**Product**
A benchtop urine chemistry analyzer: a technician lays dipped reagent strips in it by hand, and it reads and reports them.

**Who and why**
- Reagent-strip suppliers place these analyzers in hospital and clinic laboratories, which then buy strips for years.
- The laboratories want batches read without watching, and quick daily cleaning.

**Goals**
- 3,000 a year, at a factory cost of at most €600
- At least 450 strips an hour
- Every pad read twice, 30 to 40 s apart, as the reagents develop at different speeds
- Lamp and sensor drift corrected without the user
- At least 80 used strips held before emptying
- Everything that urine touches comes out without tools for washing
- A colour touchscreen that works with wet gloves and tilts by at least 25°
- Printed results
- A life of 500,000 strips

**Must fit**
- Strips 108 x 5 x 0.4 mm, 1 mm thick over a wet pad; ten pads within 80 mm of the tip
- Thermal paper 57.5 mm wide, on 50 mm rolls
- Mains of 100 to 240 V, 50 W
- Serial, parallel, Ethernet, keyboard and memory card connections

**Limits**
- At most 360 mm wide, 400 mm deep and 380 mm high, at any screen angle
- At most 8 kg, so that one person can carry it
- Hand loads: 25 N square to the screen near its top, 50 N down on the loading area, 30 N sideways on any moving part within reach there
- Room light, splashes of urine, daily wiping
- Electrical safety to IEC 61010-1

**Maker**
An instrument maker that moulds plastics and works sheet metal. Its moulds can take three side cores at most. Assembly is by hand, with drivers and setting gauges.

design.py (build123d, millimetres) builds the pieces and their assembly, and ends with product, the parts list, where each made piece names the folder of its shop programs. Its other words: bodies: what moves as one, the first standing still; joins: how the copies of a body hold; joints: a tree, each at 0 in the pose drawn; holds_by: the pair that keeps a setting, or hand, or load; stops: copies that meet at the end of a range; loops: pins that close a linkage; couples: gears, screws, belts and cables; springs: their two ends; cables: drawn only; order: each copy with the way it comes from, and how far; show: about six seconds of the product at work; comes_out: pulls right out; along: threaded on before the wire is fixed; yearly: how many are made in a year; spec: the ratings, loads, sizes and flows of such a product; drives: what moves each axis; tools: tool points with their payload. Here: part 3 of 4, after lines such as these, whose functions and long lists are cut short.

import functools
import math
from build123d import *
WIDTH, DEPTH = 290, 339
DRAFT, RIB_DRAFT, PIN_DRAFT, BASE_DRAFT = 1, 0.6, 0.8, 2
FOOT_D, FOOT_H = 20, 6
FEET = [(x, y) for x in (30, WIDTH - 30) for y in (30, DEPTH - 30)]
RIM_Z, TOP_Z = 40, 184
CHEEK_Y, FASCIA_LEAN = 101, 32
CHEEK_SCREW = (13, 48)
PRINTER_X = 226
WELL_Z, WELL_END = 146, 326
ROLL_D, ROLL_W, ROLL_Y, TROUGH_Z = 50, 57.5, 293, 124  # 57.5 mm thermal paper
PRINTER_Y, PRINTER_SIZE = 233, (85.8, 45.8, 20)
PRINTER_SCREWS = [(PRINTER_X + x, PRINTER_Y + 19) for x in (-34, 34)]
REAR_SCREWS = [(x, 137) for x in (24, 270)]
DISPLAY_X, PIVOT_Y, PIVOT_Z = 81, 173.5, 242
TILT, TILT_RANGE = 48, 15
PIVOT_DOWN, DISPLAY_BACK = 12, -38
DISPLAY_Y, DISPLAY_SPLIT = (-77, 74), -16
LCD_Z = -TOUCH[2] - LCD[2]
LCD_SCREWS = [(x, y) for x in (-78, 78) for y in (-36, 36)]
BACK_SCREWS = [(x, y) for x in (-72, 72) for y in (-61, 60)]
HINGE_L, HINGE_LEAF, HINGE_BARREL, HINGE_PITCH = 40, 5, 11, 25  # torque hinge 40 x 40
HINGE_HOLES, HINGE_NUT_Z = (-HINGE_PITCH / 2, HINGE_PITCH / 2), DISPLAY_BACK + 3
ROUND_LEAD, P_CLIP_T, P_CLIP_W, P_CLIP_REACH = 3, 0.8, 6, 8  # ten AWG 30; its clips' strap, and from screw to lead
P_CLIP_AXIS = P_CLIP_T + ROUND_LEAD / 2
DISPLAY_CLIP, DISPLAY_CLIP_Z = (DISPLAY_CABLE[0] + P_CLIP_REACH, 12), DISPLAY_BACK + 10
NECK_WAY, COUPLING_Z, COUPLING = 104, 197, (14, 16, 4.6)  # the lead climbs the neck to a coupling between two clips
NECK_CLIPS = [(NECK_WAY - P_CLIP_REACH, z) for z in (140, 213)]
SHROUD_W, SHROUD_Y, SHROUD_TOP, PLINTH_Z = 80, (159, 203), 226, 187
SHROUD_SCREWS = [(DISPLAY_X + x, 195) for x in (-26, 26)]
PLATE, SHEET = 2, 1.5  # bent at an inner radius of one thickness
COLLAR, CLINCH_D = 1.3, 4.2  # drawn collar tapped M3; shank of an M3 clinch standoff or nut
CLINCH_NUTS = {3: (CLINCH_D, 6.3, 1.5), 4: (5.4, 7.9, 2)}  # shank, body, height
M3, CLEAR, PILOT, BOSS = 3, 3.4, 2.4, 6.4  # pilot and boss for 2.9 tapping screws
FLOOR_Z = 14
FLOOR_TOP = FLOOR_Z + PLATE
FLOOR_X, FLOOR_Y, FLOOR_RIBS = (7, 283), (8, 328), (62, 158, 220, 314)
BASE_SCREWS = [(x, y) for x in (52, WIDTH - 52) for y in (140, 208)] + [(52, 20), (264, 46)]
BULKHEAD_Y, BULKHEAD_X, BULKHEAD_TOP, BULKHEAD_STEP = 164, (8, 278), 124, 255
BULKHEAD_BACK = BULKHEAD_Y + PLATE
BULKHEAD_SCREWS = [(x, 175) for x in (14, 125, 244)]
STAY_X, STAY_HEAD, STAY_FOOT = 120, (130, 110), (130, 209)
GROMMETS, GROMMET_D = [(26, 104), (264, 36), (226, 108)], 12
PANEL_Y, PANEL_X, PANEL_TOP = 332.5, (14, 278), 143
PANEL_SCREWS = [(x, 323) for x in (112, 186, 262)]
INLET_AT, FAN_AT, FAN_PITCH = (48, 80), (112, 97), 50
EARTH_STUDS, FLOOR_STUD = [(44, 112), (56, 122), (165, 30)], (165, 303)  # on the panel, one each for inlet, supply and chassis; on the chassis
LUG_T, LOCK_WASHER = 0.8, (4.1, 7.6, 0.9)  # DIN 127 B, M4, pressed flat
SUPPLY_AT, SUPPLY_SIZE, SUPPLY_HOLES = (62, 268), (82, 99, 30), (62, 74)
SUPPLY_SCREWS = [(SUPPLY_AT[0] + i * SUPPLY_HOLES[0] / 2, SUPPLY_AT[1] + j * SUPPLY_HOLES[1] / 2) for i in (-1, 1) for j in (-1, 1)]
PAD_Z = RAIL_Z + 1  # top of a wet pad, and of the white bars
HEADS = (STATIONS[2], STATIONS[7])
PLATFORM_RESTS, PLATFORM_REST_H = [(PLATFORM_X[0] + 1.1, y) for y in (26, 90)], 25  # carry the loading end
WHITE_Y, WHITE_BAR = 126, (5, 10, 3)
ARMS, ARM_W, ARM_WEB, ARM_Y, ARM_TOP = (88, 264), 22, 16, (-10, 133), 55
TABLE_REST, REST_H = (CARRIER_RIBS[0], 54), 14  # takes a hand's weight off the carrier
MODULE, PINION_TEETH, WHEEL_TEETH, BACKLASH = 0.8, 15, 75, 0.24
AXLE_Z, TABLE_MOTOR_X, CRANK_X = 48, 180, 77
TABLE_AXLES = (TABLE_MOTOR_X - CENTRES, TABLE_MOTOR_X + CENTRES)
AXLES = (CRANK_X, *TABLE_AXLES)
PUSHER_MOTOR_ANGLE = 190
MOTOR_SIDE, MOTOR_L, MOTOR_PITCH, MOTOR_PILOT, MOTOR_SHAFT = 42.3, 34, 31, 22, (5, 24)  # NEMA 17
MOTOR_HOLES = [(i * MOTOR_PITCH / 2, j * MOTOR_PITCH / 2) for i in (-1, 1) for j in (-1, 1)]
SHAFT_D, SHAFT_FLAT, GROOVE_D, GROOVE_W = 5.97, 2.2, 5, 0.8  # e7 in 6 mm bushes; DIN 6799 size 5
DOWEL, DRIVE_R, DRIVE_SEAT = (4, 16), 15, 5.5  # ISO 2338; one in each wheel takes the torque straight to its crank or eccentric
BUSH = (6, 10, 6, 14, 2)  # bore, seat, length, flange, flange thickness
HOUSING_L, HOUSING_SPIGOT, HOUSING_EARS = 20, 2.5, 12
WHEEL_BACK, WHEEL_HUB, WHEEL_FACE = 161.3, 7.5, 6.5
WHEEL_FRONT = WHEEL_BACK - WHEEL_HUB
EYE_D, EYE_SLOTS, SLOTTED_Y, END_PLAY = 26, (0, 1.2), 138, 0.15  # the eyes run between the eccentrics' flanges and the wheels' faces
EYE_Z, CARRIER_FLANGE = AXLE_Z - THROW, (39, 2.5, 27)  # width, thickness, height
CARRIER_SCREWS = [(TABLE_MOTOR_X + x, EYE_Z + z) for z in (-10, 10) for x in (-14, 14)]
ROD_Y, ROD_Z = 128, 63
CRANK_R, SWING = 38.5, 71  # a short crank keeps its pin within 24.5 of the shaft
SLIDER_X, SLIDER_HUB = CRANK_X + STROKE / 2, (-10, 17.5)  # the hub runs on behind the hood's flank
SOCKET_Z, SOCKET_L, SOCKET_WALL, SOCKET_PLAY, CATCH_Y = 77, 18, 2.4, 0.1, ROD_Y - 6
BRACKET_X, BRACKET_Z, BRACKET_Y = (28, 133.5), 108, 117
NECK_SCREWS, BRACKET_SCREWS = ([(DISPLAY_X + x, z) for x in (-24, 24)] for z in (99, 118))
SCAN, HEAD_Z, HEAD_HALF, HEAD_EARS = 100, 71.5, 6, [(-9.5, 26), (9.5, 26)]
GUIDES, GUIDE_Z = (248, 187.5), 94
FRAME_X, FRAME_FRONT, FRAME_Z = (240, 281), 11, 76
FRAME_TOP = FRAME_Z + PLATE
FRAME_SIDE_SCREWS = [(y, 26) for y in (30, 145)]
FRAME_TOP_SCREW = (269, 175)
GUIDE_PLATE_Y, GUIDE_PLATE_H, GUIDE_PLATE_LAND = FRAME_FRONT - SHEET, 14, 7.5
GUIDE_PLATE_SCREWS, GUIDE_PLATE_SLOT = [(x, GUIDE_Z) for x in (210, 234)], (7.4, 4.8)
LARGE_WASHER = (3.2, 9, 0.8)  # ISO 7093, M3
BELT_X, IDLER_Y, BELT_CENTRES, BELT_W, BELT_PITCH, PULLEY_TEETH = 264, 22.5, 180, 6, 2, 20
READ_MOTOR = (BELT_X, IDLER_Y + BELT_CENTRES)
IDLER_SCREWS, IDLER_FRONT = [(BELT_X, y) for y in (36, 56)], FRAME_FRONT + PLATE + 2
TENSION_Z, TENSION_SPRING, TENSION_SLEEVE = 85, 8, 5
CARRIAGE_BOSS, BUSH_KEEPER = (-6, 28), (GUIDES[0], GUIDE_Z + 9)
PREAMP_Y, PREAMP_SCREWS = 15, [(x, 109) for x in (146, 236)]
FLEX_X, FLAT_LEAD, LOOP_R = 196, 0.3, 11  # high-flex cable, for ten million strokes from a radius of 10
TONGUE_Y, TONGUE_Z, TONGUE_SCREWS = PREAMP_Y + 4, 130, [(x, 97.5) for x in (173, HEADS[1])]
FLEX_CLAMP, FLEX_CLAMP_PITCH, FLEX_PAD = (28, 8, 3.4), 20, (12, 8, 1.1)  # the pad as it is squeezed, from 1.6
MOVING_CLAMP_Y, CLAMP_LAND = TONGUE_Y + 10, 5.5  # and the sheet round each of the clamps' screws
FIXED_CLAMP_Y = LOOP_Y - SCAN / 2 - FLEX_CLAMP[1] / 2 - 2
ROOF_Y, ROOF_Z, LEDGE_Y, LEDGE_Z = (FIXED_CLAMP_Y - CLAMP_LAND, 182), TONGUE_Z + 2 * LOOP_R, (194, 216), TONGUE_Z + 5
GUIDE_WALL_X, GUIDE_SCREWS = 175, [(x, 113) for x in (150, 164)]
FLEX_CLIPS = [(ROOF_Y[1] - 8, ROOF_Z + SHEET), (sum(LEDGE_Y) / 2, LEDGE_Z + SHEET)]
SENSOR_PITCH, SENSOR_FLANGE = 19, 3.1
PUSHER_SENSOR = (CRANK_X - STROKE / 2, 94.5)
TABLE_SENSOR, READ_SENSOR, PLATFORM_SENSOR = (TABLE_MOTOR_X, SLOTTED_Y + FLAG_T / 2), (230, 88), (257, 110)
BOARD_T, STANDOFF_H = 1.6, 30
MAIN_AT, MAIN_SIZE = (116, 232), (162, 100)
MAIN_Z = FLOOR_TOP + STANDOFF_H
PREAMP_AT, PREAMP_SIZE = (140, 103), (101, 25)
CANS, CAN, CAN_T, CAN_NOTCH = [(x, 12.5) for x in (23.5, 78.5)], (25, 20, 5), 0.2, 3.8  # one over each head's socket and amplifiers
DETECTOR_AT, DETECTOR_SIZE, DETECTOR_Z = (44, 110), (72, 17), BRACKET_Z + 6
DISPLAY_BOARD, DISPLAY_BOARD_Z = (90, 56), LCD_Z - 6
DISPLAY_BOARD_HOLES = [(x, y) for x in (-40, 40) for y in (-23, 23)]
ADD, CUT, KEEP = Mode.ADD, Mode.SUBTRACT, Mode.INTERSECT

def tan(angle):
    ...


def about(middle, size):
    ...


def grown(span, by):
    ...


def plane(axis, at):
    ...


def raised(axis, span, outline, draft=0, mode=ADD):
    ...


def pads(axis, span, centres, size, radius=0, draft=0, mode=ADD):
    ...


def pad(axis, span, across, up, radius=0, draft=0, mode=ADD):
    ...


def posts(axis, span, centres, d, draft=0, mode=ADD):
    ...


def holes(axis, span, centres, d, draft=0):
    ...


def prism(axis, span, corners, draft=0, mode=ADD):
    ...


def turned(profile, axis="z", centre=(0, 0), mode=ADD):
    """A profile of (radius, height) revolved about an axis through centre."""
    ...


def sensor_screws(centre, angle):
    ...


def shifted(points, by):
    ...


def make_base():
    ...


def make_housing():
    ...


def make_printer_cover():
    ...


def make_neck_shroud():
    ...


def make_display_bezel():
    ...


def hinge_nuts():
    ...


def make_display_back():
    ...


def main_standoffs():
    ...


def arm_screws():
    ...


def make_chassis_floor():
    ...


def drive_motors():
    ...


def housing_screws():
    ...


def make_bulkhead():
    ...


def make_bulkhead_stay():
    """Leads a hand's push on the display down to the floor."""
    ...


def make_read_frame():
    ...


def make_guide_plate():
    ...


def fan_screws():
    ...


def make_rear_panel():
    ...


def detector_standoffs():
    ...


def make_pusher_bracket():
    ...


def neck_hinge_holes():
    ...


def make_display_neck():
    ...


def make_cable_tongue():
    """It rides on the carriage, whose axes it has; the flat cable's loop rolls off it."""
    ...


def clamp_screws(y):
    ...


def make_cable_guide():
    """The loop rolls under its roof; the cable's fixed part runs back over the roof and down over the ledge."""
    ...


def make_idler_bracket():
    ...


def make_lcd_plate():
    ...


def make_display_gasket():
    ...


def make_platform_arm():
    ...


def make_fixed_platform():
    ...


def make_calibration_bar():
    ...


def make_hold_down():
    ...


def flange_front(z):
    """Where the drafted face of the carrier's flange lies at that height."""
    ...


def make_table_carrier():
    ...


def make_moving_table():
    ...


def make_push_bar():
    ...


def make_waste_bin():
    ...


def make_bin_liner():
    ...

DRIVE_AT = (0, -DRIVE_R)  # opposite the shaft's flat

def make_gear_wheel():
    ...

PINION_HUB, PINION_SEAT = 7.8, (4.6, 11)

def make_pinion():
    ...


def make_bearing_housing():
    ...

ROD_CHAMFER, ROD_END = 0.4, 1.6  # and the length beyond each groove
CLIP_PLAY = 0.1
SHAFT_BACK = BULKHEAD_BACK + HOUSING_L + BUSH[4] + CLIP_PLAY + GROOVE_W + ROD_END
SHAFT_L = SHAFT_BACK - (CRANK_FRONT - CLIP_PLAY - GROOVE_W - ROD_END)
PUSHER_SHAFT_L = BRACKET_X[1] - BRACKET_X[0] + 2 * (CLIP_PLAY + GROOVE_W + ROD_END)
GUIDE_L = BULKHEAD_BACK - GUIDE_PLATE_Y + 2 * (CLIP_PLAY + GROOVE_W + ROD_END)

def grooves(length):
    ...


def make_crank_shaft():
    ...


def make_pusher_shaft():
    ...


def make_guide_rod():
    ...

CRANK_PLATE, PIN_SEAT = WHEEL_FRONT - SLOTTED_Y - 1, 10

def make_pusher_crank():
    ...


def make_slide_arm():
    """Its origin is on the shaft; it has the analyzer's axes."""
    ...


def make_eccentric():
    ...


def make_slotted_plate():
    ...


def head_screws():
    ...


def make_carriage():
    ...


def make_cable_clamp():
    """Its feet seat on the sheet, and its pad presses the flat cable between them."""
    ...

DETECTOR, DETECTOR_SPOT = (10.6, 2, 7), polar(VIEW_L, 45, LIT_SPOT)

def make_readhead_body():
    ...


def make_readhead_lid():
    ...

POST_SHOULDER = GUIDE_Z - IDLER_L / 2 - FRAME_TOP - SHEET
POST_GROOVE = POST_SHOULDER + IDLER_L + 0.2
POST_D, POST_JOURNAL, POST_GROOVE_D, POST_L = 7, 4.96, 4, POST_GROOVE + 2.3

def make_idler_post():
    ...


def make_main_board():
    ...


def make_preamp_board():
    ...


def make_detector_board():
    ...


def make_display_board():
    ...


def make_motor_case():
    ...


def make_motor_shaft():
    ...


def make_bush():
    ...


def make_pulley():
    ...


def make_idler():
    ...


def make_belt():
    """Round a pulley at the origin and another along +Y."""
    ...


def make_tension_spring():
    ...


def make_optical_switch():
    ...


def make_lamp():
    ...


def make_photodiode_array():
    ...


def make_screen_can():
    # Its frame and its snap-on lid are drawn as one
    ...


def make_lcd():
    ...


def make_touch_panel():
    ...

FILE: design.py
def hinge_leaf(side, knuckle):
    """The pin lies on X; the leaf's back is the plane Z = half the barrel."""
    r = HINGE_BARREL / 2
    with BuildPart() as leaf:
        pad("z", (r - HINGE_LEAF, r), about(0, HINGE_L), (side * (r + 0.3), side * HINGE_L / 2), 2)
        pad("z", (r - HINGE_LEAF, r), knuckle, (0, side * (r + 3)))
        posts("x", knuckle, [(0, 0)], HINGE_BARREL)
        if side < 0:
            posts("x", grown(about(0, HINGE_L), -0.5), [(0, 0)], 5)
        else:
            holes("x", knuckle, [(0, 0)], 5.05)
        for x in HINGE_HOLES:
            turned([(0, r - HINGE_LEAF), (4.5, r - HINGE_LEAF), (2.15, r - HINGE_LEAF + 2.35), (2.15, r), (0, r)], "z", (x, side * HINGE_PITCH / 2), CUT)
    return leaf.part


def make_hinge_fixed_leaf():
    return hinge_leaf(-1, (-HINGE_L / 2, 4.8))


def make_hinge_moving_leaf():
    return hinge_leaf(1, (5, HINGE_L / 2))


ROLLER_AT, ROLLER_D = (-13, 11), 12


def make_printer_frame():
    width, depth, height = PRINTER_SIZE
    with BuildPart() as frame:
        pad("z", (0, 2), about(0, width - 10), about(0, depth))
        pads("z", (0, height), [(side * (ROLL_W / 2 + 5.5), -4) for side in (-1, 1)], (9, depth - 8), 1)
        pad("z", (8, 18), about(0, ROLL_W + 2), (-depth / 2, ROLLER_AT[0] - ROLLER_D / 2 - 0.1))  # print head; the paper leaves upward, under the cover's slot
        posts("x", (8, ROLL_W / 2 + 2), [(6, 10)], 15)  # feed motor
        holes("x", about(0, width), [ROLLER_AT], 4.1)
        holes("z", (0, 2), shifted(PRINTER_SCREWS, (-PRINTER_X, -PRINTER_Y)), CLEAR)
    return frame.part


def make_printer_roller():
    left = -PRINTER_SIZE[0] / 2 - 1
    with BuildPart() as roller:
        posts("x", about(0, ROLL_W + 1.6), [(0, 0)], ROLLER_D)
        posts("x", (left, ROLL_W / 2 + 8), [(0, 0)], 4)
        posts("x", (left, left + 4.5), [(0, 0)], 15)  # feed knob
    return roller.part


def make_paper_roll():
    with BuildPart() as roll:
        posts("x", about(0, ROLL_W), [(0, 0)], ROLL_D)
        holes("x", about(0, ROLL_W), [(0, 0)], 12)
    return roll.part


TERMINALS = [(-32 + 9.5 * k, -41) for k in range(5)]  # L, N, earth, minus, plus


def make_supply():
    width, length, height = SUPPLY_SIZE
    with BuildPart() as supply:
        pad("z", (0, height), about(0, width), (17 - length / 2, length / 2))
        pad("z", (0, 3.5), about(0, width), about(0, length))
        pad("z", (0, 17), (-38, 12), (2 - length / 2, 17 - length / 2))
        pads("z", (17, 25), [(TERMINALS[0][0] + 9.5 * (k - 0.5), TERMINALS[0][1] + 1) for k in range(6)], (1.5, 15))
        posts("z", (17, 19.5), TERMINALS, 6.6)
        holes("z", (height, height - 1), [(8 * i - 28, 8 * j - 19) for i in range(8) for j in range(8)], 5)
        holes("z", (0, 2.8), shifted(SUPPLY_SCREWS, (-SUPPLY_AT[0], -SUPPLY_AT[1])), M3)
    return supply.part


INLET_TABS = {"live": (-7, -15.5), "neutral": (7, -15.5), "earth": (0, -11.5), "live in": (-4, 10.5), "neutral in": (4, 10.5), "live out": (-4, 17.5), "neutral out": (4, 17.5)}
ROCKER_AT, ROCKER_TILT = (0, 14, 2), 9


def make_inlet():
    with BuildPart() as inlet:
        pad("z", (0, 3), about(0, 31), about(0, 51.5), 2)
        pad("z", (0, -24), about(0, 27.1), about(0, 47.1), 2.3)
        prism("z", (3, -13.5), [(-12.3, -21.8), (12.3, -21.8), (12.3, -10.2), (7.3, -5.2), (-7.3, -5.2), (-12.3, -10.2)], mode=CUT)
        pads("z", (-13.5, 1.5), list(INLET_TABS.values())[:3], (2, 4))
        pads("z", (-24, -32), INLET_TABS.values(), (0.8, 4.8))
        pads("z", (3, 1.5), [(0, 0.3)], (24, 8), mode=CUT)
        pads("z", (1.5, 3), [(0, 0.8)], (23, 6))  # fuse drawer
        pads("z", (3, -6), [ROCKER_AT[:2]], (19.2, 13), mode=CUT)
        for side in (-1, 1):
            prism("y", (-4, 4), [(side * 13.25, -SHEET - 0.1), (side * 14.4, -SHEET - 0.1), (side * 13.25, -SHEET - 7)])
    return inlet.part


def make_inlet_rocker():
    with BuildPart() as rocker:
        prism("y", about(0, 12.6), [(-8.8, 3.2), (0, 1.8), (8.8, 3.2), (8.2, -3), (-8.2, -3)])
    return rocker.part


FAN_SIDE, FAN_T, FAN_HUB = 60, 25, 29


def make_fan_frame():
    with BuildPart() as frame:
        pad("z", (0, FAN_T), about(0, FAN_SIDE), about(0, FAN_SIDE), 4)
        holes("z", (0, FAN_T), [(0, 0)], FAN_SIDE - 3)
        posts("z", (0, 2.4), [(0, 0)], FAN_HUB)
        for size in ((FAN_SIDE - 2, 3.5), (3.5, FAN_SIDE - 2)):
            pads("z", (0, 2.4), [(0, 0)], size)
        posts("z", (0, 16), [(0, 0)], 8)
        holes("z", (0, FAN_T), shifted(fan_screws(), (-FAN_AT[0], -FAN_AT[1])), 4.3)
    return frame.part


def make_fan_rotor():
    with BuildPart() as rotor:
        with Locations((0, 0, 13.5)):
            with PolarLocations(20, 7):
                Box(14, 20, 1.2, rotation=(50, 0, 0))
        posts("z", (2.6, FAN_T - 1), [(0, 0)], FAN_HUB)
        holes("z", (2.6, 16.1), [(0, 0)], 8.1)
    return rotor.part


def make_grommet():
    r, t, lip = GROMMET_D / 2, PLATE / 2, GROMMET_D / 2 + 1.5
    with BuildPart() as grommet:
        turned([(4, -t - 2), (lip, -t - 2), (lip, -t), (r, -t), (r, t), (lip, t), (lip, t + 2), (4, t + 2)])
        fillet(grommet.edges().filter_by(GeomType.CIRCLE).group_by(SortBy.RADIUS)[-1], 0.8)
    return grommet.part


def make_foot():
    with BuildPart() as foot:
        posts("z", (0, -FOOT_H), [(0, 0)], FOOT_D, 15)
    return foot.part

def make_pan_screw(d, length, head, height, point=0):
    tip = [(0, -length), (0.3, -length), (d / 2, point - length)] if point else [(0, -length), (d / 2 - 0.35, -length), (d / 2, 0.35 - length)]
    with BuildPart() as screw:
        turned([*tip, (d / 2, 0), (head / 2, 0), (head / 2, 0.45 * height), (0.43 * head, 0.78 * height), (0.29 * head, height), (0, height)])
        for size in ((d, d / 5), (d / 5, d)):
            pads("z", (height, 0.35 * height), [(0, 0)], size, mode=CUT)
    return screw.part


def make_countersunk_screw(length):
    with BuildPart() as screw:
        turned([(0, -length), (1.6, -length), (2, 0.4 - length), (2, -2.48), (4.48, 0), (0, 0)])
        with BuildSketch() as socket:
            RegularPolygon(1.25, 6, major_radius=False)
        raised("z", (0, -1.5), socket.sketch, mode=CUT)
    return screw.part


def make_sleeve(bore, outside, span, chamfered=0):
    with BuildPart() as sleeve:
        turned([(bore / 2, span[0]), (outside / 2 - chamfered, span[0]), *([(outside / 2, span[0] + chamfered), (outside / 2, span[1] - chamfered)] if chamfered else []), (outside / 2 - chamfered, span[1]), (bore / 2, span[1])])
    return sleeve.part


def make_hexagon(flats, height, bore, stud=0):
    with BuildPart() as part:
        with BuildSketch():
            RegularPolygon(flats / 2, 6, major_radius=False)
        extrude(amount=height)
        holes("z", (height, max(height - 8, 0)), [(0, 0)], bore)
        if stud:
            posts("z", (0, -stud), [(0, 0)], bore)
    return part.part


def make_clinch_nut(d):
    shank, body, height = CLINCH_NUTS[d]
    with BuildPart() as nut:
        turned([(d / 2, -0.9), (shank / 2, -0.9), (shank / 2, 0), (body / 2, 0), (body / 2, height), (d / 2, height)])
    return nut.part


def make_push_on_washer():
    r = MOTOR_SHAFT[0] / 2 - 0.02
    with BuildPart() as washer:
        turned([(r, 1), (4.3, 0), (5.75, 0), (5.75, 0.3), (4.3, 0.3), (r, 1.3)])
    return washer.part


def make_flat_cable_clip():
    with BuildPart() as clip:
        prism("y", about(0, 8), [(-10, 0), (10, 0), (10, 4), (-8, 4), (-8, 2.7), (8, 2.7), (8, 1.5), (-10, 1.5)])
    return clip.part


def make_clamp_pad():
    with BuildPart() as sponge:
        pads("z", (FLAT_LEAD, FLAT_LEAD + FLEX_PAD[2]), [(0, 0)], FLEX_PAD[:2])
    return sponge.part


def make_p_clip():
    """As it sits, drawn shut round the lead, which runs along Y."""
    with BuildPart() as clip:
        pad("z", (0, 2 * P_CLIP_T), (-4, P_CLIP_REACH), about(0, P_CLIP_W))
        posts("y", about(0, P_CLIP_W), [(P_CLIP_REACH, P_CLIP_AXIS)], ROUND_LEAD + 2 * P_CLIP_T)
        holes("y", about(0, P_CLIP_W), [(P_CLIP_REACH, P_CLIP_AXIS)], ROUND_LEAD)
        holes("z", (0, 2 * P_CLIP_T), [(0, 0)], 3.2)
    return clip.part


def make_coupling():
    # Socket and plug are drawn mated
    width, length, height = COUPLING
    with BuildPart() as coupling:
        pad("z", (0, height), about(0, width), (-length / 2, 3))
        pad("z", (0.6, height - 0.6), about(0, width - 1.6), (3, length / 2))
        pad("z", (height - 0.6, height + 1), about(0, 5), (0, length / 2 - 1))  # latch
    return coupling.part


def make_e_clip(groove, outside):
    """Open toward +Y."""
    with BuildPart() as clip:
        posts("z", (0, 0.7), [(0, 0)], outside)
        holes("z", (0, 0.7), [(0, 0)], groove)
        prism("z", (0, 0.7), [(-0.42 * groove, 0), (0.42 * groove, 0), (0.42 * groove, 0.3 * groove), (0.6 * groove, outside / 2), (-0.6 * groove, outside / 2), (-0.42 * groove, 0.3 * groove)], mode=CUT)
    return clip.part


def make_ring_terminal():
    with BuildPart() as terminal:
        posts("z", (0, LUG_T), [(0, 0)], 8)
        pad("z", (0, LUG_T), (0, 9), (-2, 2))
        posts("x", (7, 14), [(0, 2)], 4)
        holes("z", (0, LUG_T), [(0, 0)], 4.3)
    return terminal.part


# Places


def across_shaft(x, z, y, angle=0):
    """Z toward the front, turned anticlockwise as seen from there."""
    return plane("y", y).location * Location((x, z), angle)


def facing(axis, at, way, centres):
    """Places on a face, with Z out of it."""
    flip = Rot(180, 0, 0) if (way < 0) != (axis == "y") else Location()
    return [plane(axis, at).location * Pos(*centre) * flip for centre in centres]


CRANK_ANGLE = 90 - SWING
AXLE_ANGLES = (CRANK_ANGLE + 90, 0, 0)
PINION_ANGLES = ((PUSHER_MOTOR_ANGLE + 180 + 180 / PINION_TEETH + (PUSHER_MOTOR_ANGLE - AXLE_ANGLES[0]) * WHEEL_TEETH / PINION_TEETH) % 360, 0)
PIVOT = Location((DISPLAY_X, PIVOT_Y, PIVOT_Z), (TILT, 0, 0))
SCREEN = PIVOT * Pos(0, PIVOT_DOWN, HINGE_BARREL / 2 - DISPLAY_BACK)
SCANNER = Pos(0, WHITE_Y, 0)
READ_SHAFT = Pos(*READ_MOTOR, FRAME_Z)
PULLEY_Z = GUIDE_Z - 11.5
MAIN_PLACE = Pos(*MAIN_AT, MAIN_Z)
PREAMP_PLACE = SCANNER * across_shaft(*PREAMP_AT, PREAMP_Y + BOARD_T)
DETECTOR_PLACE = Location((*DETECTOR_AT, DETECTOR_Z + BOARD_T), (180, 0, 0))
DISPLAY_BOARD_PLACE = SCREEN * Location((0, 0, DISPLAY_BOARD_Z), (0, 180, 0))
INLET_PLACE = Plane((INLET_AT[0], PANEL_Y + SHEET, INLET_AT[1]), (-1, 0, 0), (0, 1, 0)).location
PRINTER_PLACE = Pos(PRINTER_X, PRINTER_Y, WELL_Z)
EARTH_PLACES = [*[across_shaft(*stud, PANEL_Y, 180) for stud in EARTH_STUDS], Location((*FLOOR_STUD, FLOOR_TOP), 180)]
ROCKER_PLACE = INLET_PLACE * Location(ROCKER_AT, (0, -ROCKER_TILT, 0))
CLAMP_PLACES = [SCANNER * Pos(FLEX_X, MOVING_CLAMP_Y, TONGUE_Z), *facing("z", ROOF_Z, -1, [(FLEX_X, FIXED_CLAMP_Y)])]
NECK_CLIP_PLACES = facing("y", BULKHEAD_BACK + PLATE, 1, NECK_CLIPS)
DISPLAY_CLIP_PLACE = SCREEN * Location((*DISPLAY_CLIP, DISPLAY_CLIP_Z + 2 * P_CLIP_T), (0, 180, 0))

if __name__ == "__main__":
    motor_case, motor_shaft, bush, switch = make_motor_case(), make_motor_shaft(), make_bush(), make_optical_switch()
    m3x4, m3x6, m3x8 = (make_pan_screw(M3, length, 5.6, 2.4) for length in (4, 6, 8))
    clinch_m3, clinch_m4, push_on = make_clinch_nut(3), make_clinch_nut(4), make_push_on_washer()
    tapping, long_tapping = (make_pan_screw(2.9, length, 5.5, 2.4, 2.3) for length in (9.5, 19))
    clip, clinch = make_e_clip(GROOVE_D, 11), make_sleeve(M3, CLINCH_D, (0, 6))
    arm, bar, wheel, pinion, shaft, bearing, eccentric = make_platform_arm(), make_calibration_bar(), make_gear_wheel(), make_pinion(), make_crank_shaft(), make_bearing_housing(), make_eccentric()
    guide, head_body, head_lid, lamp, photodiodes = make_guide_rod(), make_readhead_body(), make_readhead_lid(), make_lamp(), make_photodiode_array()
    foot, grommet, standoff = make_foot(), make_grommet(), make_hexagon(5.5, STANDOFF_H, M3, 6)
    fan_screw, neck_screw, leaf_screw = make_pan_screw(4.8, 9.5, 9.1, 4, 3.8), make_countersunk_screw(10), make_countersunk_screw(12)
    stud, terminal, lock_washer, nut = make_sleeve(0, 4, (0, 10)), make_ring_terminal(), make_sleeve(*LOCK_WASHER[:2], (0, LOCK_WASHER[2])), make_hexagon(7, 3.2, 4)
    dowel, platform_rest = make_sleeve(0, DOWEL[0], (0, DOWEL[1]), 0.4), make_hexagon(5.5, PLATFORM_REST_H, M3, 6)
    can, flex_clip, flex_clamp, flex_pad, p_clip = make_screen_can(), make_flat_cable_clip(), make_cable_clamp(), make_clamp_pad(), make_p_clip()
    large_washer, plate_seats = make_sleeve(*LARGE_WASHER[:2], (0, LARGE_WASHER[2])), facing("y", GUIDE_PLATE_Y, -1, GUIDE_PLATE_SCREWS)
    axles = list(zip(AXLES, AXLE_ANGLES))
    motors = list(zip(drive_motors(), PINION_ANGLES))
    heads = [SCANNER * across_shaft(x, HEAD_Z, 0) for x in HEADS]
    switches = [across_shaft(*PUSHER_SENSOR, BULKHEAD_Y, 90), across_shaft(*READ_SENSOR, BULKHEAD_Y), Location((*TABLE_SENSOR, FLOOR_TOP), 90), *facing("z", FRAME_Z, -1, [PLATFORM_SENSOR])]
    shafts = [across_shaft(x, AXLE_Z, SHAFT_BACK, angle) for x, angle in axles]
    guides = [across_shaft(x, GUIDE_Z, BULKHEAD_BACK + CLIP_PLAY + GROOVE_W + ROD_END) for x in GUIDES]
    pusher_shaft = plane("x", (sum(BRACKET_X) - PUSHER_SHAFT_L) / 2).location * Pos(ROD_Y, ROD_Z)
    in_grooves = lambda place, length, angle: [place * Location((0, 0, z + 0.05), angle) for z in grooves(length)]
    crank = across_shaft(CRANK_X, AXLE_Z, WHEEL_FRONT, CRANK_ANGLE)
    post = Pos(BELT_X, IDLER_Y, FRAME_TOP + SHEET)
    tensioner = across_shaft(BELT_X, TENSION_Z, FRAME_FRONT - TENSION_SPRING)
    fan = across_shaft(*FAN_AT, PANEL_Y)
    fixed_leaf = Location((DISPLAY_X, PIVOT_Y, PIVOT_Z), (90, 0, 0))
    assembly = Compound(children=[
        Location() * make_base(),  # Base tray-1
        *[Pos(x, y, FOOT_H) * foot for x, y in FEET],  # Foot
        Location() * make_housing(),  # Upper housing-1
        Location() * make_printer_cover(),  # Printer cover-1
        Location() * make_neck_shroud(),  # Neck shroud-1
        Location() * make_chassis_floor(),  # Chassis floor-1
        Location() * make_bulkhead(),  # Bulkhead-1
        Location() * make_bulkhead_stay(),  # Bulkhead stay-1
        *[place * m3x6 for place in facing("y", BULKHEAD_BACK + PLATE, 1, [STAY_HEAD]) + facing("z", FLOOR_TOP + PLATE, 1, [STAY_FOOT])],  # Stay screw
        Location() * make_read_frame(),  # Read frame-1
        Location() * make_guide_plate(),  # Guide plate-1
        *[place * large_washer for place in plate_seats],  # Plate washer
        *[place * Pos(0, 0, LARGE_WASHER[2]) * m3x6 for place in plate_seats],  # Plate screw
        Location() * make_rear_panel(),  # Rear panel-1
        Location() * make_pusher_bracket(),  # Pusher bracket-1
        Location() * make_display_neck(),  # Display neck-1
        *[place * clinch_m3 for place in facing("y", BULKHEAD_BACK + PLATE, 1, NECK_SCREWS + BRACKET_SCREWS) + facing("y", IDLER_FRONT + SHEET, 1, [(BELT_X, TENSION_Z)])],  # Clinch nut
        *[place * clinch_m3 for place in facing("y", BULKHEAD_BACK, -1, NECK_CLIPS)],  # Clinch nut
        *[place * clinch_m4 for place in facing("y", BULKHEAD_BACK, -1, neck_hinge_holes())],  # Neck nut
        Pos(*TABLE_REST, FLOOR_TOP) * make_hexagon(5.5, REST_H, M3, 6),  # Table rest-1
        *[Pos(x, y, FLOOR_TOP) * platform_rest for x, y in PLATFORM_RESTS],  # Platform rest
        Location() * make_cable_guide(),  # Cable guide-1
        *[place * m3x6 for place in facing("y", BULKHEAD_BACK + SHEET, 1, GUIDE_SCREWS)],  # Guide screw
        *[Pos(FLEX_X, y, z) * flex_clip for y, z in FLEX_CLIPS],  # Flat cable clip
        SCANNER * make_cable_tongue(),  # Cable tongue-1
        *[SCANNER * place * tapping for place in facing("y", TONGUE_Y + SHEET, 1, TONGUE_SCREWS)],  # Tongue screw
        *[place * flex_clamp for place in CLAMP_PLACES],  # Cable clamp
        *[place * flex_pad for place in CLAMP_PLACES],  # Clamp pad
        *[place * Pos(x - FLEX_X, y, FLEX_CLAMP[2]) * m3x6 for place in CLAMP_PLACES for x, y in clamp_screws(0)],  # Clamp screw
        *[place * p_clip for place in (*NECK_CLIP_PLACES, DISPLAY_CLIP_PLACE)],  # Lead clip
        *[place * Pos(0, 0, 2 * P_CLIP_T) * m3x6 for place in NECK_CLIP_PLACES],  # Lead clip screw
        SCREEN * Pos(*DISPLAY_CLIP, DISPLAY_CLIP_Z + 2 * P_CLIP_T) * tapping,  # Display clip screw-1
        facing("y", BULKHEAD_BACK + PLATE, 1, [(NECK_WAY, COUPLING_Z)])[0] * Rot(0, 0, 180) * make_coupling(),  # Display coupling-1
        *[Pos(x, 0, 0) * arm for x in ARMS],  # Platform arm
        Location() * make_fixed_platform(),  # Fixed platform-1
        *[Pos(x, WHITE_Y, PAD_Z - WHITE_BAR[2]) * bar for x in HEADS],  # Calibration bar
        Location() * make_hold_down(),  # Holddown plate-1
        Location() * make_waste_bin(),  # Waste bin-1
        Location() * make_bin_liner(),  # Bin liner-1
        *[across_shaft(*at, BULKHEAD_BACK) * motor_case for at, _ in motors],  # Motor
        READ_SHAFT * Rot(0, 0, 90) * motor_case,  # Motor-3
        *[across_shaft(*at, BULKHEAD_BACK, angle) * motor_shaft for at, angle in motors],  # Motor shaft
        READ_SHAFT * motor_shaft,  # Motor shaft-3
        *[across_shaft(*at, WHEEL_BACK, angle) * pinion for at, angle in motors],  # Pinion
        *[across_shaft(*at, WHEEL_FRONT - PINION_HUB) * push_on for at, _ in motors],  # Pinion keeper
        *[across_shaft(x, AXLE_Z, BULKHEAD_BACK) * bearing for x in AXLES],  # Bearing housing
        *[place * bush for place in facing("y", BULKHEAD_BACK - HOUSING_SPIGOT, -1, [(x, AXLE_Z) for x in AXLES])],  # Bush
        *[place * bush for place in facing("y", BULKHEAD_BACK + HOUSING_L, 1, [(x, AXLE_Z) for x in AXLES])],  # Bush
        *[place * shaft for place in shafts],  # Crank shaft
        *[groove * clip for place in shafts for groove in in_grooves(place, SHAFT_L, 0)],  # Shaft clip
        *[across_shaft(x, AXLE_Z, WHEEL_BACK, angle) * wheel for x, angle in axles],  # Gear wheel
        *[across_shaft(x, AXLE_Z, WHEEL_FRONT + DRIVE_SEAT, angle) * Pos(*DRIVE_AT) * dowel for x, angle in axles],  # Drive pin
        crank * make_pusher_crank(),  # Pusher crank-1
        crank * Pos(CRANK_R, 0, CRANK_PLATE - PIN_SEAT) * dowel,  # Crank pin-1
        pusher_shaft * make_pusher_shaft(),  # Pusher shaft-1
        *[groove * clip for groove in in_grooves(pusher_shaft, PUSHER_SHAFT_L, 0)],  # Rod clip
        Pos(SLIDER_X, ROD_Y, ROD_Z) * make_slide_arm(),  # Slide arm-1
        Pos(SLIDER_X, 0, 0) * make_push_bar(),  # Push bar-1
        *[across_shaft(x, AXLE_Z, WHEEL_FRONT) * eccentric for x in TABLE_AXLES],  # Eccentric
        Location() * make_slotted_plate(),  # Slotted plate-1
        Location() * make_table_carrier(),  # Table carrier-1
        Location() * make_moving_table(),  # Moving table-1
        *[place * guide for place in guides],  # Guide rod
        *[groove * clip for place in guides for groove in in_grooves(place, GUIDE_L, 180)],  # Rod clip
        SCANNER * make_carriage(),  # Carriage-1
        *[SCANNER * facing("y", y, way, [(GUIDES[0], GUIDE_Z)])[0] * bush for y, way in zip(CARRIAGE_BOSS, (-1, 1))],  # Bush
        *[SCANNER * facing("y", y + way * BUSH[4], way, [BUSH_KEEPER])[0] * tapping for y, way in zip(CARRIAGE_BOSS, (-1, 1))],  # Bush screw
        *[place * head_body for place in heads],  # Readhead body
        *[place * head_lid for place in heads],  # Readhead lid
        *[SCANNER * Location((x, 0, HEAD_Z), (90, 0, 0)) * lamp for x in HEADS],  # Lamp
        *[place * Location(DETECTOR_SPOT, -45) * photodiodes for place in heads],  # Photodiode array
        READ_SHAFT * Pos(0, 0, PULLEY_Z - FRAME_Z) * make_pulley(),  # Pulley-1
        facing("y", READ_MOTOR[1] + 7, 1, [(BELT_X, PULLEY_Z + 3.5)])[0] * make_sleeve(0, M3, (-5, 0), 0.3),  # Pulley set screw-1
        Pos(BELT_X, IDLER_Y, GUIDE_Z) * make_belt(),  # Belt-1
        Location() * make_idler_bracket(),  # Idler bracket-1
        post * make_idler_post(),  # Idler post-1
        post * Pos(0, 0, POST_SHOULDER) * make_idler(),  # Idler-1
        post * Pos(0, 0, POST_GROOVE + 0.05) * make_e_clip(POST_GROOVE_D, 9),  # Idler clip-1
        across_shaft(BELT_X, TENSION_Z, FRAME_FRONT) * make_tension_spring(),  # Tension spring-1
        tensioner * make_sleeve(3.2, TENSION_SLEEVE, (FRAME_FRONT - TENSION_SPRING - IDLER_FRONT, 0)),  # Tension sleeve-1
        tensioner * make_sleeve(3.2, 7, (0, 0.5)),  # Tension washer-1
        tensioner * Pos(0, 0, 0.5) * make_pan_screw(M3, 16, 5.6, 2.4),  # Tension screw-1
        *[place * switch for place in switches],  # Optical switch
        *[place * Pos(*hole, SENSOR_FLANGE) * m3x6 for place in switches for hole in sensor_screws((0, 0), 0)],  # Switch screw
        MAIN_PLACE * make_main_board(),  # Main board-1
        *[Pos(x, y, FLOOR_TOP) * standoff for x, y in main_standoffs()],  # Board standoff
        PREAMP_PLACE * make_preamp_board(),  # Preamplifier board-1
        *[PREAMP_PLACE * Pos(x, y, BOARD_T) * can for x, y in CANS],  # Screen can
        DETECTOR_PLACE * make_detector_board(),  # Strip detector board-1
        *[Pos(x, y, BRACKET_Z) * clinch for x, y in detector_standoffs()],  # Clinch standoff
        Pos(*SUPPLY_AT, FLOOR_TOP) * make_supply(),  # Power supply-1
        INLET_PLACE * make_inlet(),  # Mains inlet-1
        ROCKER_PLACE * make_inlet_rocker(),  # Mains switch rocker-1
        *[place * Pos(0, 0, -t) * stud for place, t in zip(EARTH_PLACES, (SHEET, SHEET, SHEET, PLATE))],  # Earth stud
        *[place * terminal for place in EARTH_PLACES],  # Earth terminal
        *[place * Pos(0, 0, LUG_T) * lock_washer for place in EARTH_PLACES],  # Earth lock washer
        *[place * Pos(0, 0, LUG_T + LOCK_WASHER[2]) * nut for place in EARTH_PLACES],  # Earth nut
        fan * make_fan_frame(),  # Fan-1
        fan * make_fan_rotor(),  # Fan rotor-1
        *[place * grommet for place in facing("y", BULKHEAD_Y + PLATE / 2, -1, GROMMETS)],  # Grommet
        PRINTER_PLACE * make_printer_frame(),  # Printer-1
        PRINTER_PLACE * Pos(0, *ROLLER_AT) * make_printer_roller(),  # Printer roller-1
        Pos(PRINTER_X, ROLL_Y, TROUGH_Z + ROLL_D / 2) * make_paper_roll(),  # Paper roll-1
        fixed_leaf * make_hinge_fixed_leaf(),  # Hinge fixed leaf-1
        PIVOT * make_hinge_moving_leaf(),  # Hinge moving leaf-1
        SCREEN * make_display_bezel(),  # Display bezel-1
        SCREEN * make_display_back(),  # Display back-1
        SCREEN * make_display_gasket(),  # Display gasket-1
        SCREEN * make_touch_panel(),  # Touch panel-1
        SCREEN * make_lcd(),  # LCD-1
        SCREEN * make_lcd_plate(),  # LCD plate-1
        *[SCREEN * place * clinch for place in facing("z", LCD_Z, -1, DISPLAY_BOARD_HOLES)],  # Clinch standoff
        DISPLAY_BOARD_PLACE * make_display_board(),  # Display board-1
        *[SCREEN * Pos(x, y, HINGE_NUT_Z) * nut for x, y in hinge_nuts()],  # Hinge nut
        *[SCREEN * place * leaf_screw for place in facing("z", DISPLAY_BACK - HINGE_LEAF, -1, hinge_nuts())],  # Leaf screw
        *[place * neck_screw for place in facing("y", BULKHEAD_BACK + PLATE + HINGE_LEAF, 1, neck_hinge_holes())],  # Hinge screw
        *[SCREEN * place * tapping for place in facing("z", LCD_Z - SHEET, -1, LCD_SCREWS)],  # LCD screw
        *[SCREEN * place * tapping for place in facing("z", DISPLAY_SPLIT - 2.5, -1, BACK_SCREWS)],  # Display screw
        *[SCREEN * place * m3x6 for place in facing("z", DISPLAY_BOARD_Z - BOARD_T, -1, DISPLAY_BOARD_HOLES)],  # Board screw
        *[place * m3x6 for place in facing("z", DETECTOR_Z + BOARD_T, 1, detector_standoffs())],  # Board screw
        *[place * m3x6 for place in facing("z", MAIN_Z + BOARD_T, 1, main_standoffs())],  # Board screw
        *[SCANNER * place * tapping for place in facing("y", PREAMP_Y + BOARD_T, 1, PREAMP_SCREWS)],  # Preamplifier screw
        *[SCANNER * place * long_tapping for place in facing("y", -HEAD_HALF, -1, head_screws())],  # Readhead screw
        *[facing("y", flange_front(z), -1, [(x, z)])[0] * tapping for x, z in CARRIER_SCREWS],  # Carrier screw
        *[place * tapping for place in facing("y", BULKHEAD_Y, -1, housing_screws())],  # Bearing screw
        *[place * m3x6 for at, _ in motors for place in facing("y", BULKHEAD_Y, -1, shifted(MOTOR_HOLES, at))],  # Motor screw
        *[place * m3x6 for place in facing("z", FRAME_TOP, 1, shifted(MOTOR_HOLES, READ_MOTOR))],  # Motor screw
        *[place * m3x6 for place in facing("y", BULKHEAD_Y, -1, NECK_SCREWS)],  # Neck screw
        *[place * m3x8 for place in facing("y", BULKHEAD_Y - SHEET, -1, BRACKET_SCREWS)],  # Bracket screw
        *[place * m3x6 for place in facing("z", FRAME_TOP + SHEET, 1, IDLER_SCREWS) + facing("z", FRAME_TOP, -1, [(BELT_X, IDLER_Y)])],  # Idler screw
        *[place * m3x6 for place in facing("x", FLOOR_X[1], 1, FRAME_SIDE_SCREWS) + facing("z", FRAME_TOP, 1, [FRAME_TOP_SCREW])],  # Frame screw
        *[place * m3x6 for place in facing("z", FLOOR_TOP + PLATE, 1, BULKHEAD_SCREWS)],  # Bulkhead screw
        *[place * m3x6 for place in facing("z", FLOOR_TOP + 3, 1, arm_screws())],  # Arm screw
        *[place * m3x4 for place in facing("z", FLOOR_Z, -1, SUPPLY_SCREWS)],  # Supply screw
        *[place * m3x6 for place in facing("z", FLOOR_Z, -1, PANEL_SCREWS)],  # Panel screw
        *[place * fan_screw for place in facing("y", PANEL_Y + SHEET, 1, fan_screws())],  # Fan screw
        *[place * m3x6 for place in facing("z", FLOOR_Z - 2.5, -1, BASE_SCREWS)],  # Base screw
        facing("y", CHEEK_Y + (CHEEK_SCREW[1] - RIM_Z) * tan(DRAFT), -1, [CHEEK_SCREW])[0] * m3x6,  # Housing screw-1
        *[place * m3x6 for place in facing("y", DEPTH - (REAR_SCREWS[0][1] - RIM_Z) * tan(DRAFT), 1, REAR_SCREWS)],  # Housing screw
        *[place * tapping for place in facing("z", PLINTH_Z + 2.5, 1, SHROUD_SCREWS)],  # Shroud screw
        *[place * tapping for place in facing("z", WELL_Z + 2, 1, PRINTER_SCREWS)],  # Printer screw
    ])


def copies(name, *numbers):
    """The copies of a piece: so many from the first, or from one number to another."""
    first, last = numbers if len(numbers) == 2 else (1, *numbers)
    return [f"{name}-{k}" for k in range(first, last + 1)]


def made(folder, material, finish, **more):
    return {"folder": folder, "material": material, "finish": finish, **more}


def unit(name, material, finish, grams, **more):
    return {"bought": name, "material": material, "finish": finish, "grams": grams, **more}


def tapped(d, start, end, male=False):
    return {"male": male, "d": d, "pitch": {3: 0.5, 4: 0.7}[d], "from": list(start), "to": list(end)}


def put(names, way, travel):
    return {"put": [names] if isinstance(names, str) else names, "from": list(way), "travel": travel}


def group(name, *steps):
    return {"group": name, "steps": list(steps)}


def first(*names):
    return {"put": list(names)}


def way_of(place, local):
    return [round(v, 4) for v in (place * Pos(*local)).position - place.position]


UP, DOWN, LEFT, RIGHT, FRONT, REAR = (0, 0, 1), (0, 0, -1), (-1, 0, 0), (1, 0, 0), (0, -1, 0), (0, 1, 0)
GLASS_OUT, GLASS_IN = way_of(SCREEN, UP), way_of(SCREEN, DOWN)
WHITE, BLACK, POWDER, BRIGHT = "#ecebe6 plastic", "#17181a plastic", "black paint", "stainless steel"
COVER, FILLED, STEEL, ROD = "PC-ABS V0", "PA6-GF30", "steel DC01", "stainless steel 303"
STEPPER = "NEMA stepper motor 17, 42 x 34, D shaft 5, 0.26 N m, 1.3 A"
INLET = "IEC C14 snap-in inlet with two-pole switch and 2 A fuse, 250 V"
FAN = "axial fan 60 x 60 x 25 with brushless motor, 24 V 2 W, 38 m3/h"
PRINTER = "thermal printer mechanism 58 mm, 5 V 2 A, with feed stepper"
HINGE = "torque hinge 40 x 40, 0.8 N m"
RATIO = WHEEL_TEETH / PINION_TEETH
EARTH_STACK = ("Earth terminal", "Earth lock washer", "Earth nut")
TABLE_EYE = (TABLE_AXLES[0], SLOTTED_Y + 8, EYE_Z)

PIECES = {
    "Base tray": made("base_tray", COVER, WHITE),
    "Upper housing": made("upper_housing", COVER, WHITE),
    "Printer cover": made("printer_cover", COVER, WHITE),
    "Neck shroud": made("neck_shroud", COVER, WHITE),
    "Display bezel": made("display_bezel", COVER, WHITE),
    "Display back": made("display_back", COVER, WHITE),
    "Display gasket": made("display_gasket", "foam", "black foam"),
    "Chassis floor": made("chassis_floor", STEEL, POWDER),
    "Bulkhead": made("bulkhead", STEEL, POWDER),
    "Bulkhead stay": made("bulkhead_stay", STEEL, POWDER),
    "Read frame": made("read_frame", STEEL, POWDER),
    "Guide plate": made("guide_plate", "galvanised steel DX51D", "zinc steel"),
    "Rear panel": made("rear_panel", "galvanised steel DX51D", "zinc steel"),
    "Pusher bracket": made("pusher_bracket", STEEL, POWDER),
    "Display neck": made("display_neck", STEEL, POWDER),
    "Table carrier": made("table_carrier", FILLED, BLACK),
    "Idler bracket": made("idler_bracket", "galvanised steel DX51D", "zinc steel"),
    "Cable guide": made("cable_guide", "galvanised steel DX51D", "zinc steel"),
    "Cable tongue": made("cable_tongue", "galvanised steel DX51D", "zinc steel"),
    "Cable clamp": made("cable_clamp", FILLED, BLACK),
    "LCD plate": made("lcd_plate", "galvanised steel DX51D", "zinc steel"),
    "Platform arm": made("platform_arm", FILLED, BLACK),
    "Fixed platform": made("fixed_platform", "ABS", BLACK),
    "Calibration bar": made("calibration_bar", "ABS", "white plastic"),
    "Holddown plate": made("hold_down", "ABS", BLACK),
    "Moving table": made("moving_table", "acetal (POM)", BLACK),
    "Push bar": made("push_bar", "acetal (POM)", BLACK),
    "Waste bin": made("waste_bin", "ABS", WHITE),
    "Bin liner": made("bin_liner", "HIPS", BLACK),
    "Gear wheel": made("gear_wheel", "acetal (POM)", BLACK),
    "Pinion": made("pinion", "PA6", BLACK),
    "Bearing housing": made("bearing_housing", FILLED, BLACK),
    "Pusher crank": made("pusher_crank", FILLED, BLACK),
    "Slide arm": made("slide_arm", "acetal (POM)", BLACK),
    "Eccentric": made("eccentric", "acetal (POM)", BLACK),
    "Slotted plate": made("slotted_plate", FILLED, BLACK),
    "Carriage": made("carriage", FILLED, BLACK),
    "Readhead body": made("readhead_body", "PC", BLACK),
    "Readhead lid": made("readhead_lid", "PC", BLACK),
    "Crank shaft": made("crank_shaft", ROD, BRIGHT),
    "Pusher shaft": made("pusher_shaft", ROD, BRIGHT),
    "Guide rod": made("guide_rod", ROD, BRIGHT),
    "Idler post": made("idler_post", ROD, BRIGHT),
    "Main board": made("main_board", "FR4", "green"),
    "Preamplifier board": made("preamp_board", "FR4", "green"),
    "Strip detector board": made("detector_board", "FR4", "green"),
    "Display board": made("display_board", "FR4", "green"),
    "Motor": unit(STEPPER, "steel", "dark grey paint", 212, threads=[tapped(M3, (*hole, 0), (*hole, -4.5)) for hole in MOTOR_HOLES]),
    "Motor shaft": unit(STEPPER, "steel", "steel", 8),
    "Bush": unit("flanged sintered bush 6 x 10 x 6, flange 14 x 2", "sintered bronze", "bronze", 3),
    "Pulley": unit("timing pulley GT2, 20 teeth, 6 wide, bore 5", "aluminium", "aluminium", 6, threads=[tapped(M3, (0, 2.5, 3.5), (0, 8, 3.5))]),
    "Idler": unit("toothed idler GT2, 20 teeth, 6 wide, on two ball bearings, bore 5", "aluminium", "aluminium", 5),
    "Belt": unit("timing belt GT2, 6 wide, 400 long", "rubber", "black rubber", 3, flexible=True),

    "Tension spring": unit("compression spring 0.7 x 7, 14 free, 2.5 N/mm", "spring steel", "steel", 0.3),
    "Optical switch": unit("slotted optical switch 5 V, 3.2 slot, 0.5 aperture, with flange and leads", "PC", BLACK, 2),
    "Lamp": unit("lens-end filament lamp 5 V 0.6 W in a ceramic base", "glass", "clear", 0.4),
    "Photodiode array": unit("four-channel filtered photodiode array in a metal case, with a screened five-core lead", "steel", "nickel", 1.5),
    "LCD": unit("5.7 inch colour LCD module, 320 x 240, LED backlight, 5 V 1.5 W", "glass", "#2c333c plastic", 160),
    "Touch panel": unit("5.7 inch four-wire resistive touch panel", "glass", "#4a525c glass", 45),
    "Hinge fixed leaf": unit(HINGE, "zinc", "black paint", 33),
    "Hinge moving leaf": unit(HINGE, "zinc", "black paint", 27),
    "Printer": unit(PRINTER, "PBT", BLACK, 35),
    "Printer roller": unit(PRINTER, "rubber", "grey rubber", 8),
    "Paper roll": unit("thermal paper roll 57.5 x 50", "paper", "white paper", 85, prop=True),
    "Power supply": unit("enclosed power supply 100-240 V to 24 V 2.2 A, 50 W", "aluminium", "aluminium", 230,
                         threads=[tapped(M3, (*hole, 0), (*hole, 2.8)) for hole in shifted(SUPPLY_SCREWS, (-SUPPLY_AT[0], -SUPPLY_AT[1]))]),  # its maker lets a screw enter 2 mm
    "Mains inlet": unit(INLET, "PA6", BLACK, 24),
    "Mains switch rocker": unit(INLET, "PA6", BLACK, 3),
    "Fan": unit(FAN, "PBT", BLACK, 35),
    "Fan rotor": unit(FAN, "PBT", BLACK, 25),
    "Grommet": unit("rubber grommet for a 12 mm hole, bore 8, 15 outside, 2 mm panel", "rubber", "black rubber", 1, flexible=True),
    "Earth terminal": unit("ring terminal M4, 1.5 mm2", "copper", "tin", 1),
    "Board standoff": unit("hexagon standoff M3 x 30, male and female", "brass", "brass", 6, threads=[tapped(M3, (0, 0, STANDOFF_H), (0, 0, STANDOFF_H - 8)), tapped(M3, (0, 0, 0), (0, 0, -6), True)]),
    "Table rest": unit("hexagon standoff M3 x 14, male and female", "brass", "brass", 2.9, threads=[tapped(M3, (0, 0, 0), (0, 0, -6), True)]),
    "Platform rest": unit("nylon hexagon standoff M3 x 25, male and female", "PA6", BLACK, 0.7, threads=[tapped(M3, (0, 0, 0), (0, 0, -6), True)]),
    "Earth lock washer": unit("spring lock washer M4, DIN 127 B, 4.1 x 7.6 x 0.9", "spring steel", "zinc steel", 0.19),
    "Plate washer": unit("large or penny washer ISO7093 M3, 9 x 0.8, zinc steel", "mild steel", "zinc steel", 0.35),
    "Tension sleeve": unit("spacer sleeve 3.2 x 5 x 12", "brass", "brass", 1.2),
    "Pinion keeper": unit("push-on retaining washer 5 x 11.5", "spring steel", "blackened steel", 0.2),
    "Flat cable clip": unit("self-adhesive flat cable clip 20 x 8", "PA6", "white plastic", 0.5),
    "Clamp pad": unit("self-adhesive pad of firm silicone sponge, 12 x 8 x 1.6", "foam", "grey foam", 0.1),
    "Lead clip": unit("nylon P-clip for a 3 mm cable, 6 wide, hole 3.2", "PA6", BLACK, 0.2),
    "Display coupling": unit("latching wire-to-wire coupling, 10 ways, 1.25 pitch, on a self-adhesive base", "PBT", "white plastic", 1),
    "Screen can": unit("two-piece board-level screen can 25 x 20 x 5, with a notch for a lead", "nickel silver", "nickel", 1.6),
    **{name: {"bought": size} for size, names in {
        "FOOT 20x6": ["Foot"], "ISO2338 4x16": ["Crank pin", "Drive pin"], "DIN6799 5": ["Shaft clip", "Rod clip"], "DIN6799 4": ["Idler clip"], "ISO4026 M3x5": ["Pulley set screw"],
        "STANDOFF M3x6": ["Clinch standoff"], "CLINCH M3": ["Clinch nut"], "CLINCH M4": ["Neck nut"], "STUD M4x10": ["Earth stud"], "ISO4032 M4": ["Earth nut", "Hinge nut"],
        "ISO10642 M4x12": ["Leaf screw"], "ISO10642 M4x10": ["Hinge screw"], "ISO7045 M3x8": ["Bracket screw"], "ISO7045 M3x4": ["Supply screw"], "ISO7045 M3x16": ["Tension screw"], "ISO7089 M3": ["Tension washer"],
        "ISO7045 M3x6": ["Switch screw", "Board screw", "Motor screw", "Neck screw", "Idler screw", "Frame screw", "Bulkhead screw", "Stay screw", "Arm screw", "Panel screw", "Base screw", "Housing screw",
                         "Guide screw", "Clamp screw", "Lead clip screw", "Plate screw"],
        "TAPPING 2.9x9.5": ["LCD screw", "Display screw", "Preamplifier screw", "Carrier screw", "Bearing screw", "Bush screw", "Shroud screw", "Printer screw", "Tongue screw", "Display clip screw"],
        "TAPPING 2.9x19": ["Readhead screw"], "TAPPING 4.8x9.5": ["Fan screw"]}.items() for name in names},
}

# The motors' screws, the guide plate's screws and the pulley's set screw go in with thread locker
ORDER = [
    group("drive wall",
          first("Bulkhead-1"),
          group("bearings", first(*copies("Bearing housing", 3)), put(copies("Bush", 3), FRONT, 8), put(copies("Bush", 4, 6), REAR, 8)),
          put("@bearings", REAR, 10), put(copies("Bearing screw", 6), FRONT, 14),
          put(["Motor-1", "Motor shaft-1"], REAR, 30), put(["Motor-2", "Motor shaft-2"], REAR, 30), put(copies("Motor screw", 8), FRONT, 10),
          put(copies("Pinion", 2), FRONT, 24), put(copies("Optical switch", 2), FRONT, 15), put(copies("Switch screw", 4), FRONT, 14),
          put(copies("Grommet", 3), REAR, 8),
          group("neck", first("Display neck-1"), put(copies("Clinch nut", 4), REAR, 5), put(copies("Neck nut", 2) + copies("Clinch nut", 6, 7), FRONT, 5),
                put(["Display coupling-1", "Lead clip-1"], REAR, 20), put("Lead clip screw-1", REAR, 20)),
          put("@neck", REAR, 20), put(copies("Neck screw", 2), FRONT, 10),
          put(copies("Crank shaft", 3), REAR, 60), put(["Shaft clip-1"], way_of(Rot(0, -AXLE_ANGLES[0], 0), DOWN), 12), put(["Shaft clip-3", "Shaft clip-5"], DOWN, 12),
          group("wheels", first(*copies("Gear wheel", 3)), put(copies("Drive pin", 3), FRONT, 8)),
          put("@wheels", FRONT, 32), put(copies("Pinion keeper", 2), FRONT, 8),
          put("Slotted plate-1", FRONT, 25), put(copies("Eccentric", 2), FRONT, 25), put("Pusher crank-1", FRONT, 28), put("Crank pin-1", FRONT, 12),
          put(["Shaft clip-2"], way_of(Rot(0, -AXLE_ANGLES[0], 0), DOWN), 12), put(["Shaft clip-4", "Shaft clip-6"], DOWN, 12),
          put("Table carrier-1", FRONT, 10), put(copies("Carrier screw", 4), FRONT, 14),
          group("pusher guide", first("Pusher bracket-1"), put(copies("Clinch standoff", 2), DOWN, 8), put("Strip detector board-1", UP, 10), put(copies("Board screw", 5, 6), UP, 10),
                put("Slide arm-1", DOWN, 30), put("Pusher shaft-1", LEFT, 113), put(copies("Rod clip", 2), DOWN, 12)),
          put("@pusher guide", FRONT, 20), put(copies("Bracket screw", 2), FRONT, 12)),
    group("reader frame",
          first("Read frame-1"), put(["Motor-3", "Motor shaft-3"], DOWN, 30), put(copies("Motor screw", 9, 12), UP, 10),
          put("Pulley-1", UP, 22), put("Pulley set screw-1", REAR, 8), put("Optical switch-4", DOWN, 15), put(copies("Switch screw", 7, 8), DOWN, 14),
          group("tensioner", first("Idler bracket-1"), put("Clinch nut-5", REAR, 5), put("Idler post-1", UP, 5), put("Idler screw-3", DOWN, 10), put("Idler-1", UP, 15), put("Idler clip-1", FRONT, 10)),
          put("@tensioner", UP, 15), put(copies("Idler screw", 2), UP, 10),
          put("Tension sleeve-1", FRONT, 15), put("Tension spring-1", FRONT, 12), put("Tension washer-1", FRONT, 5), put("Tension screw-1", FRONT, 20),
          put("Guide plate-1", FRONT, 10), put(copies("Plate washer", 2), FRONT, 5), put(copies("Plate screw", 2), FRONT, 10)),
    group("reader",
          first("Carriage-1"), put("Bush-7", FRONT, 8), put("Bush-8", REAR, 8), put("Bush screw-1", FRONT, 14), put("Bush screw-2", REAR, 14),
          group("heads", first(*copies("Readhead body", 2)), put(copies("Lamp", 2), FRONT, 6), put(copies("Photodiode array", 2), FRONT, 8), put(copies("Readhead lid", 2), FRONT, 10)),
          put("@heads", FRONT, 10), put(copies("Readhead screw", 4), FRONT, 24),
          group("preamplifier", first("Preamplifier board-1"), put(copies("Screen can", 2), FRONT, 8)), put("@preamplifier", REAR, 20), put(copies("Preamplifier screw", 2), REAR, 14),
          put("Cable tongue-1", REAR, 10), put(copies("Tongue screw", 2), REAR, 14),
          group("moving clamp", first("Cable clamp-1"), put("Clamp pad-1", DOWN, 5)), put("@moving clamp", UP, 8), put(copies("Clamp screw", 2), UP, 10)),
    group("flat cable guide",
          first("Cable guide-1"), put(copies("Flat cable clip", 2), UP, 8),
          group("fixed clamp", first("Cable clamp-2"), put("Clamp pad-2", UP, 5)), put("@fixed clamp", DOWN, 20), put(copies("Clamp screw", 3, 4), DOWN, 20)),
    group("port panel",
          first("Rear panel-1"), put(copies("Earth stud", 3), REAR, 12), *[put(copies(name, 3), FRONT, 12) for name in EARTH_STACK],
          put(["Mains inlet-1", "Mains switch rocker-1"], REAR, 36), put(["Fan-1", "Fan rotor-1"], FRONT, 10), put(copies("Fan screw", 4), REAR, 14)),
    group("chassis",
          first("Chassis floor-1"), put("Earth stud-4", DOWN, 12), *[put(f"{name}-4", UP, 12) for name in EARTH_STACK], put(["Table rest-1", *copies("Platform rest", 2)], UP, 10),
          put("Optical switch-3", UP, 15), put(copies("Switch screw", 5, 6), UP, 14),
          put(copies("Platform arm", 2), UP, 10), put(copies("Arm screw", 4), UP, 45),
          put("@drive wall", UP, 60), put(copies("Bulkhead screw", 3), UP, 10),
          put("Bulkhead stay-1", UP, 10), put("Stay screw-1", REAR, 10), put("Stay screw-2", UP, 10),
          put("@reader frame", UP, 90), put(copies("Frame screw", 2), RIGHT, 10), put("Frame screw-3", UP, 10),
          put("@reader", UP, 70), put(copies("Guide rod", 2), FRONT, 165), put(copies("Rod clip", 3, 6), UP, 12), {"put": ["Belt-1"], "in_place": "wound"},
          put("@flat cable guide", UP, 35), put(copies("Guide screw", 2), REAR, 10),
          put("Power supply-1", UP, 10), put(copies("Supply screw", 4), DOWN, 8), put(copies("Board standoff", 6), UP, 10), put("Main board-1", UP, 10), put(copies("Board screw", 7, 12), UP, 10),
          put("@port panel", REAR, 40), put(copies("Panel screw", 3), DOWN, 10)),
    group("screen",
          first("Display bezel-1"), put("Display gasket-1", GLASS_IN, 20), put("Touch panel-1", GLASS_IN, 20), put("LCD-1", GLASS_IN, 20),
          group("screen plate", first("LCD plate-1"), put(copies("Clinch standoff", 3, 6), GLASS_OUT, 8), put("Display board-1", GLASS_IN, 10), put(copies("Board screw", 4), GLASS_IN, 10)),
          put("@screen plate", GLASS_IN, 12), put(copies("LCD screw", 4), GLASS_IN, 14),
          group("screen back", first("Display back-1"), put([*copies("Hinge nut", 2), "Lead clip-3"], GLASS_OUT, 10), put("Display clip screw-1", GLASS_OUT, 14),
                put(["Hinge fixed leaf-1", "Hinge moving leaf-1"], GLASS_IN, 10), put(copies("Leaf screw", 2), GLASS_IN, 14)),
          put("@screen back", GLASS_IN, 15), put(copies("Display screw", 4), GLASS_IN, 28)),
    group("strip deck", first("Fixed platform-1"), put(copies("Calibration bar", 2), UP, 5), put("Holddown plate-1", UP, 18)),
    first("Base tray-1"), put(copies("Foot", 4), DOWN, 5), put("@chassis", UP, 45), put(copies("Base screw", 6), DOWN, 16),
    put("Upper housing-1", UP, 230), put("Housing screw-1", FRONT, 10), put(copies("Housing screw", 2, 3), REAR, 10),
    put(["Printer-1", "Printer roller-1"], UP, 45), put(copies("Printer screw", 2), UP, 40), put("Paper roll-1", UP, 65), put("Printer cover-1", UP, 20),
    put("Neck shroud-1", UP, 75), put(copies("Shroud screw", 2), UP, 50), put("@screen", UP, 40), put(copies("Hinge screw", 2), REAR, 12),
    {"put": ["Lead clip-2"], "path": [[0, 10, 0], [-12, 0, 0], [0, 40, 0]]}, put("Lead clip screw-2", REAR, 40),
    {"put": ["Moving table-1"], "path": [[0, -16, 0], [0, 0, 8], [0, -130, 0]]}, put("@strip deck", FRONT, 160),
    {"put": ["Push bar-1"], "path": [[0, -SOCKET_L, 0], [0, 0, 4], [0, -130, 0]]},
    group("waste drawer", first("Waste bin-1"), put("Bin liner-1", UP, 24)), put("@waste drawer", FRONT, 150),
]


def run(body, d, *corners):
    """Points and headings along straight runs, with bends of four diameters."""
    corners = [Vector(corner) for corner in corners]
    ways = [(end - start).normalized() for start, end in zip(corners, corners[1:])]
    through = [(corners[0], ways[0])]
    for corner, before, after in zip(corners[1:], ways, ways[1:]):
        setback = max(4 * d, 3) * tan(before.get_angle(after) / 2)
        through += [(corner - before * setback, before), (corner + after * setback, after)]
    return [[body, [round(v, 2) for v in at], [round(v, 3) for v in way]] for at, way in [*through, (corners[-1], ways[-1])]]
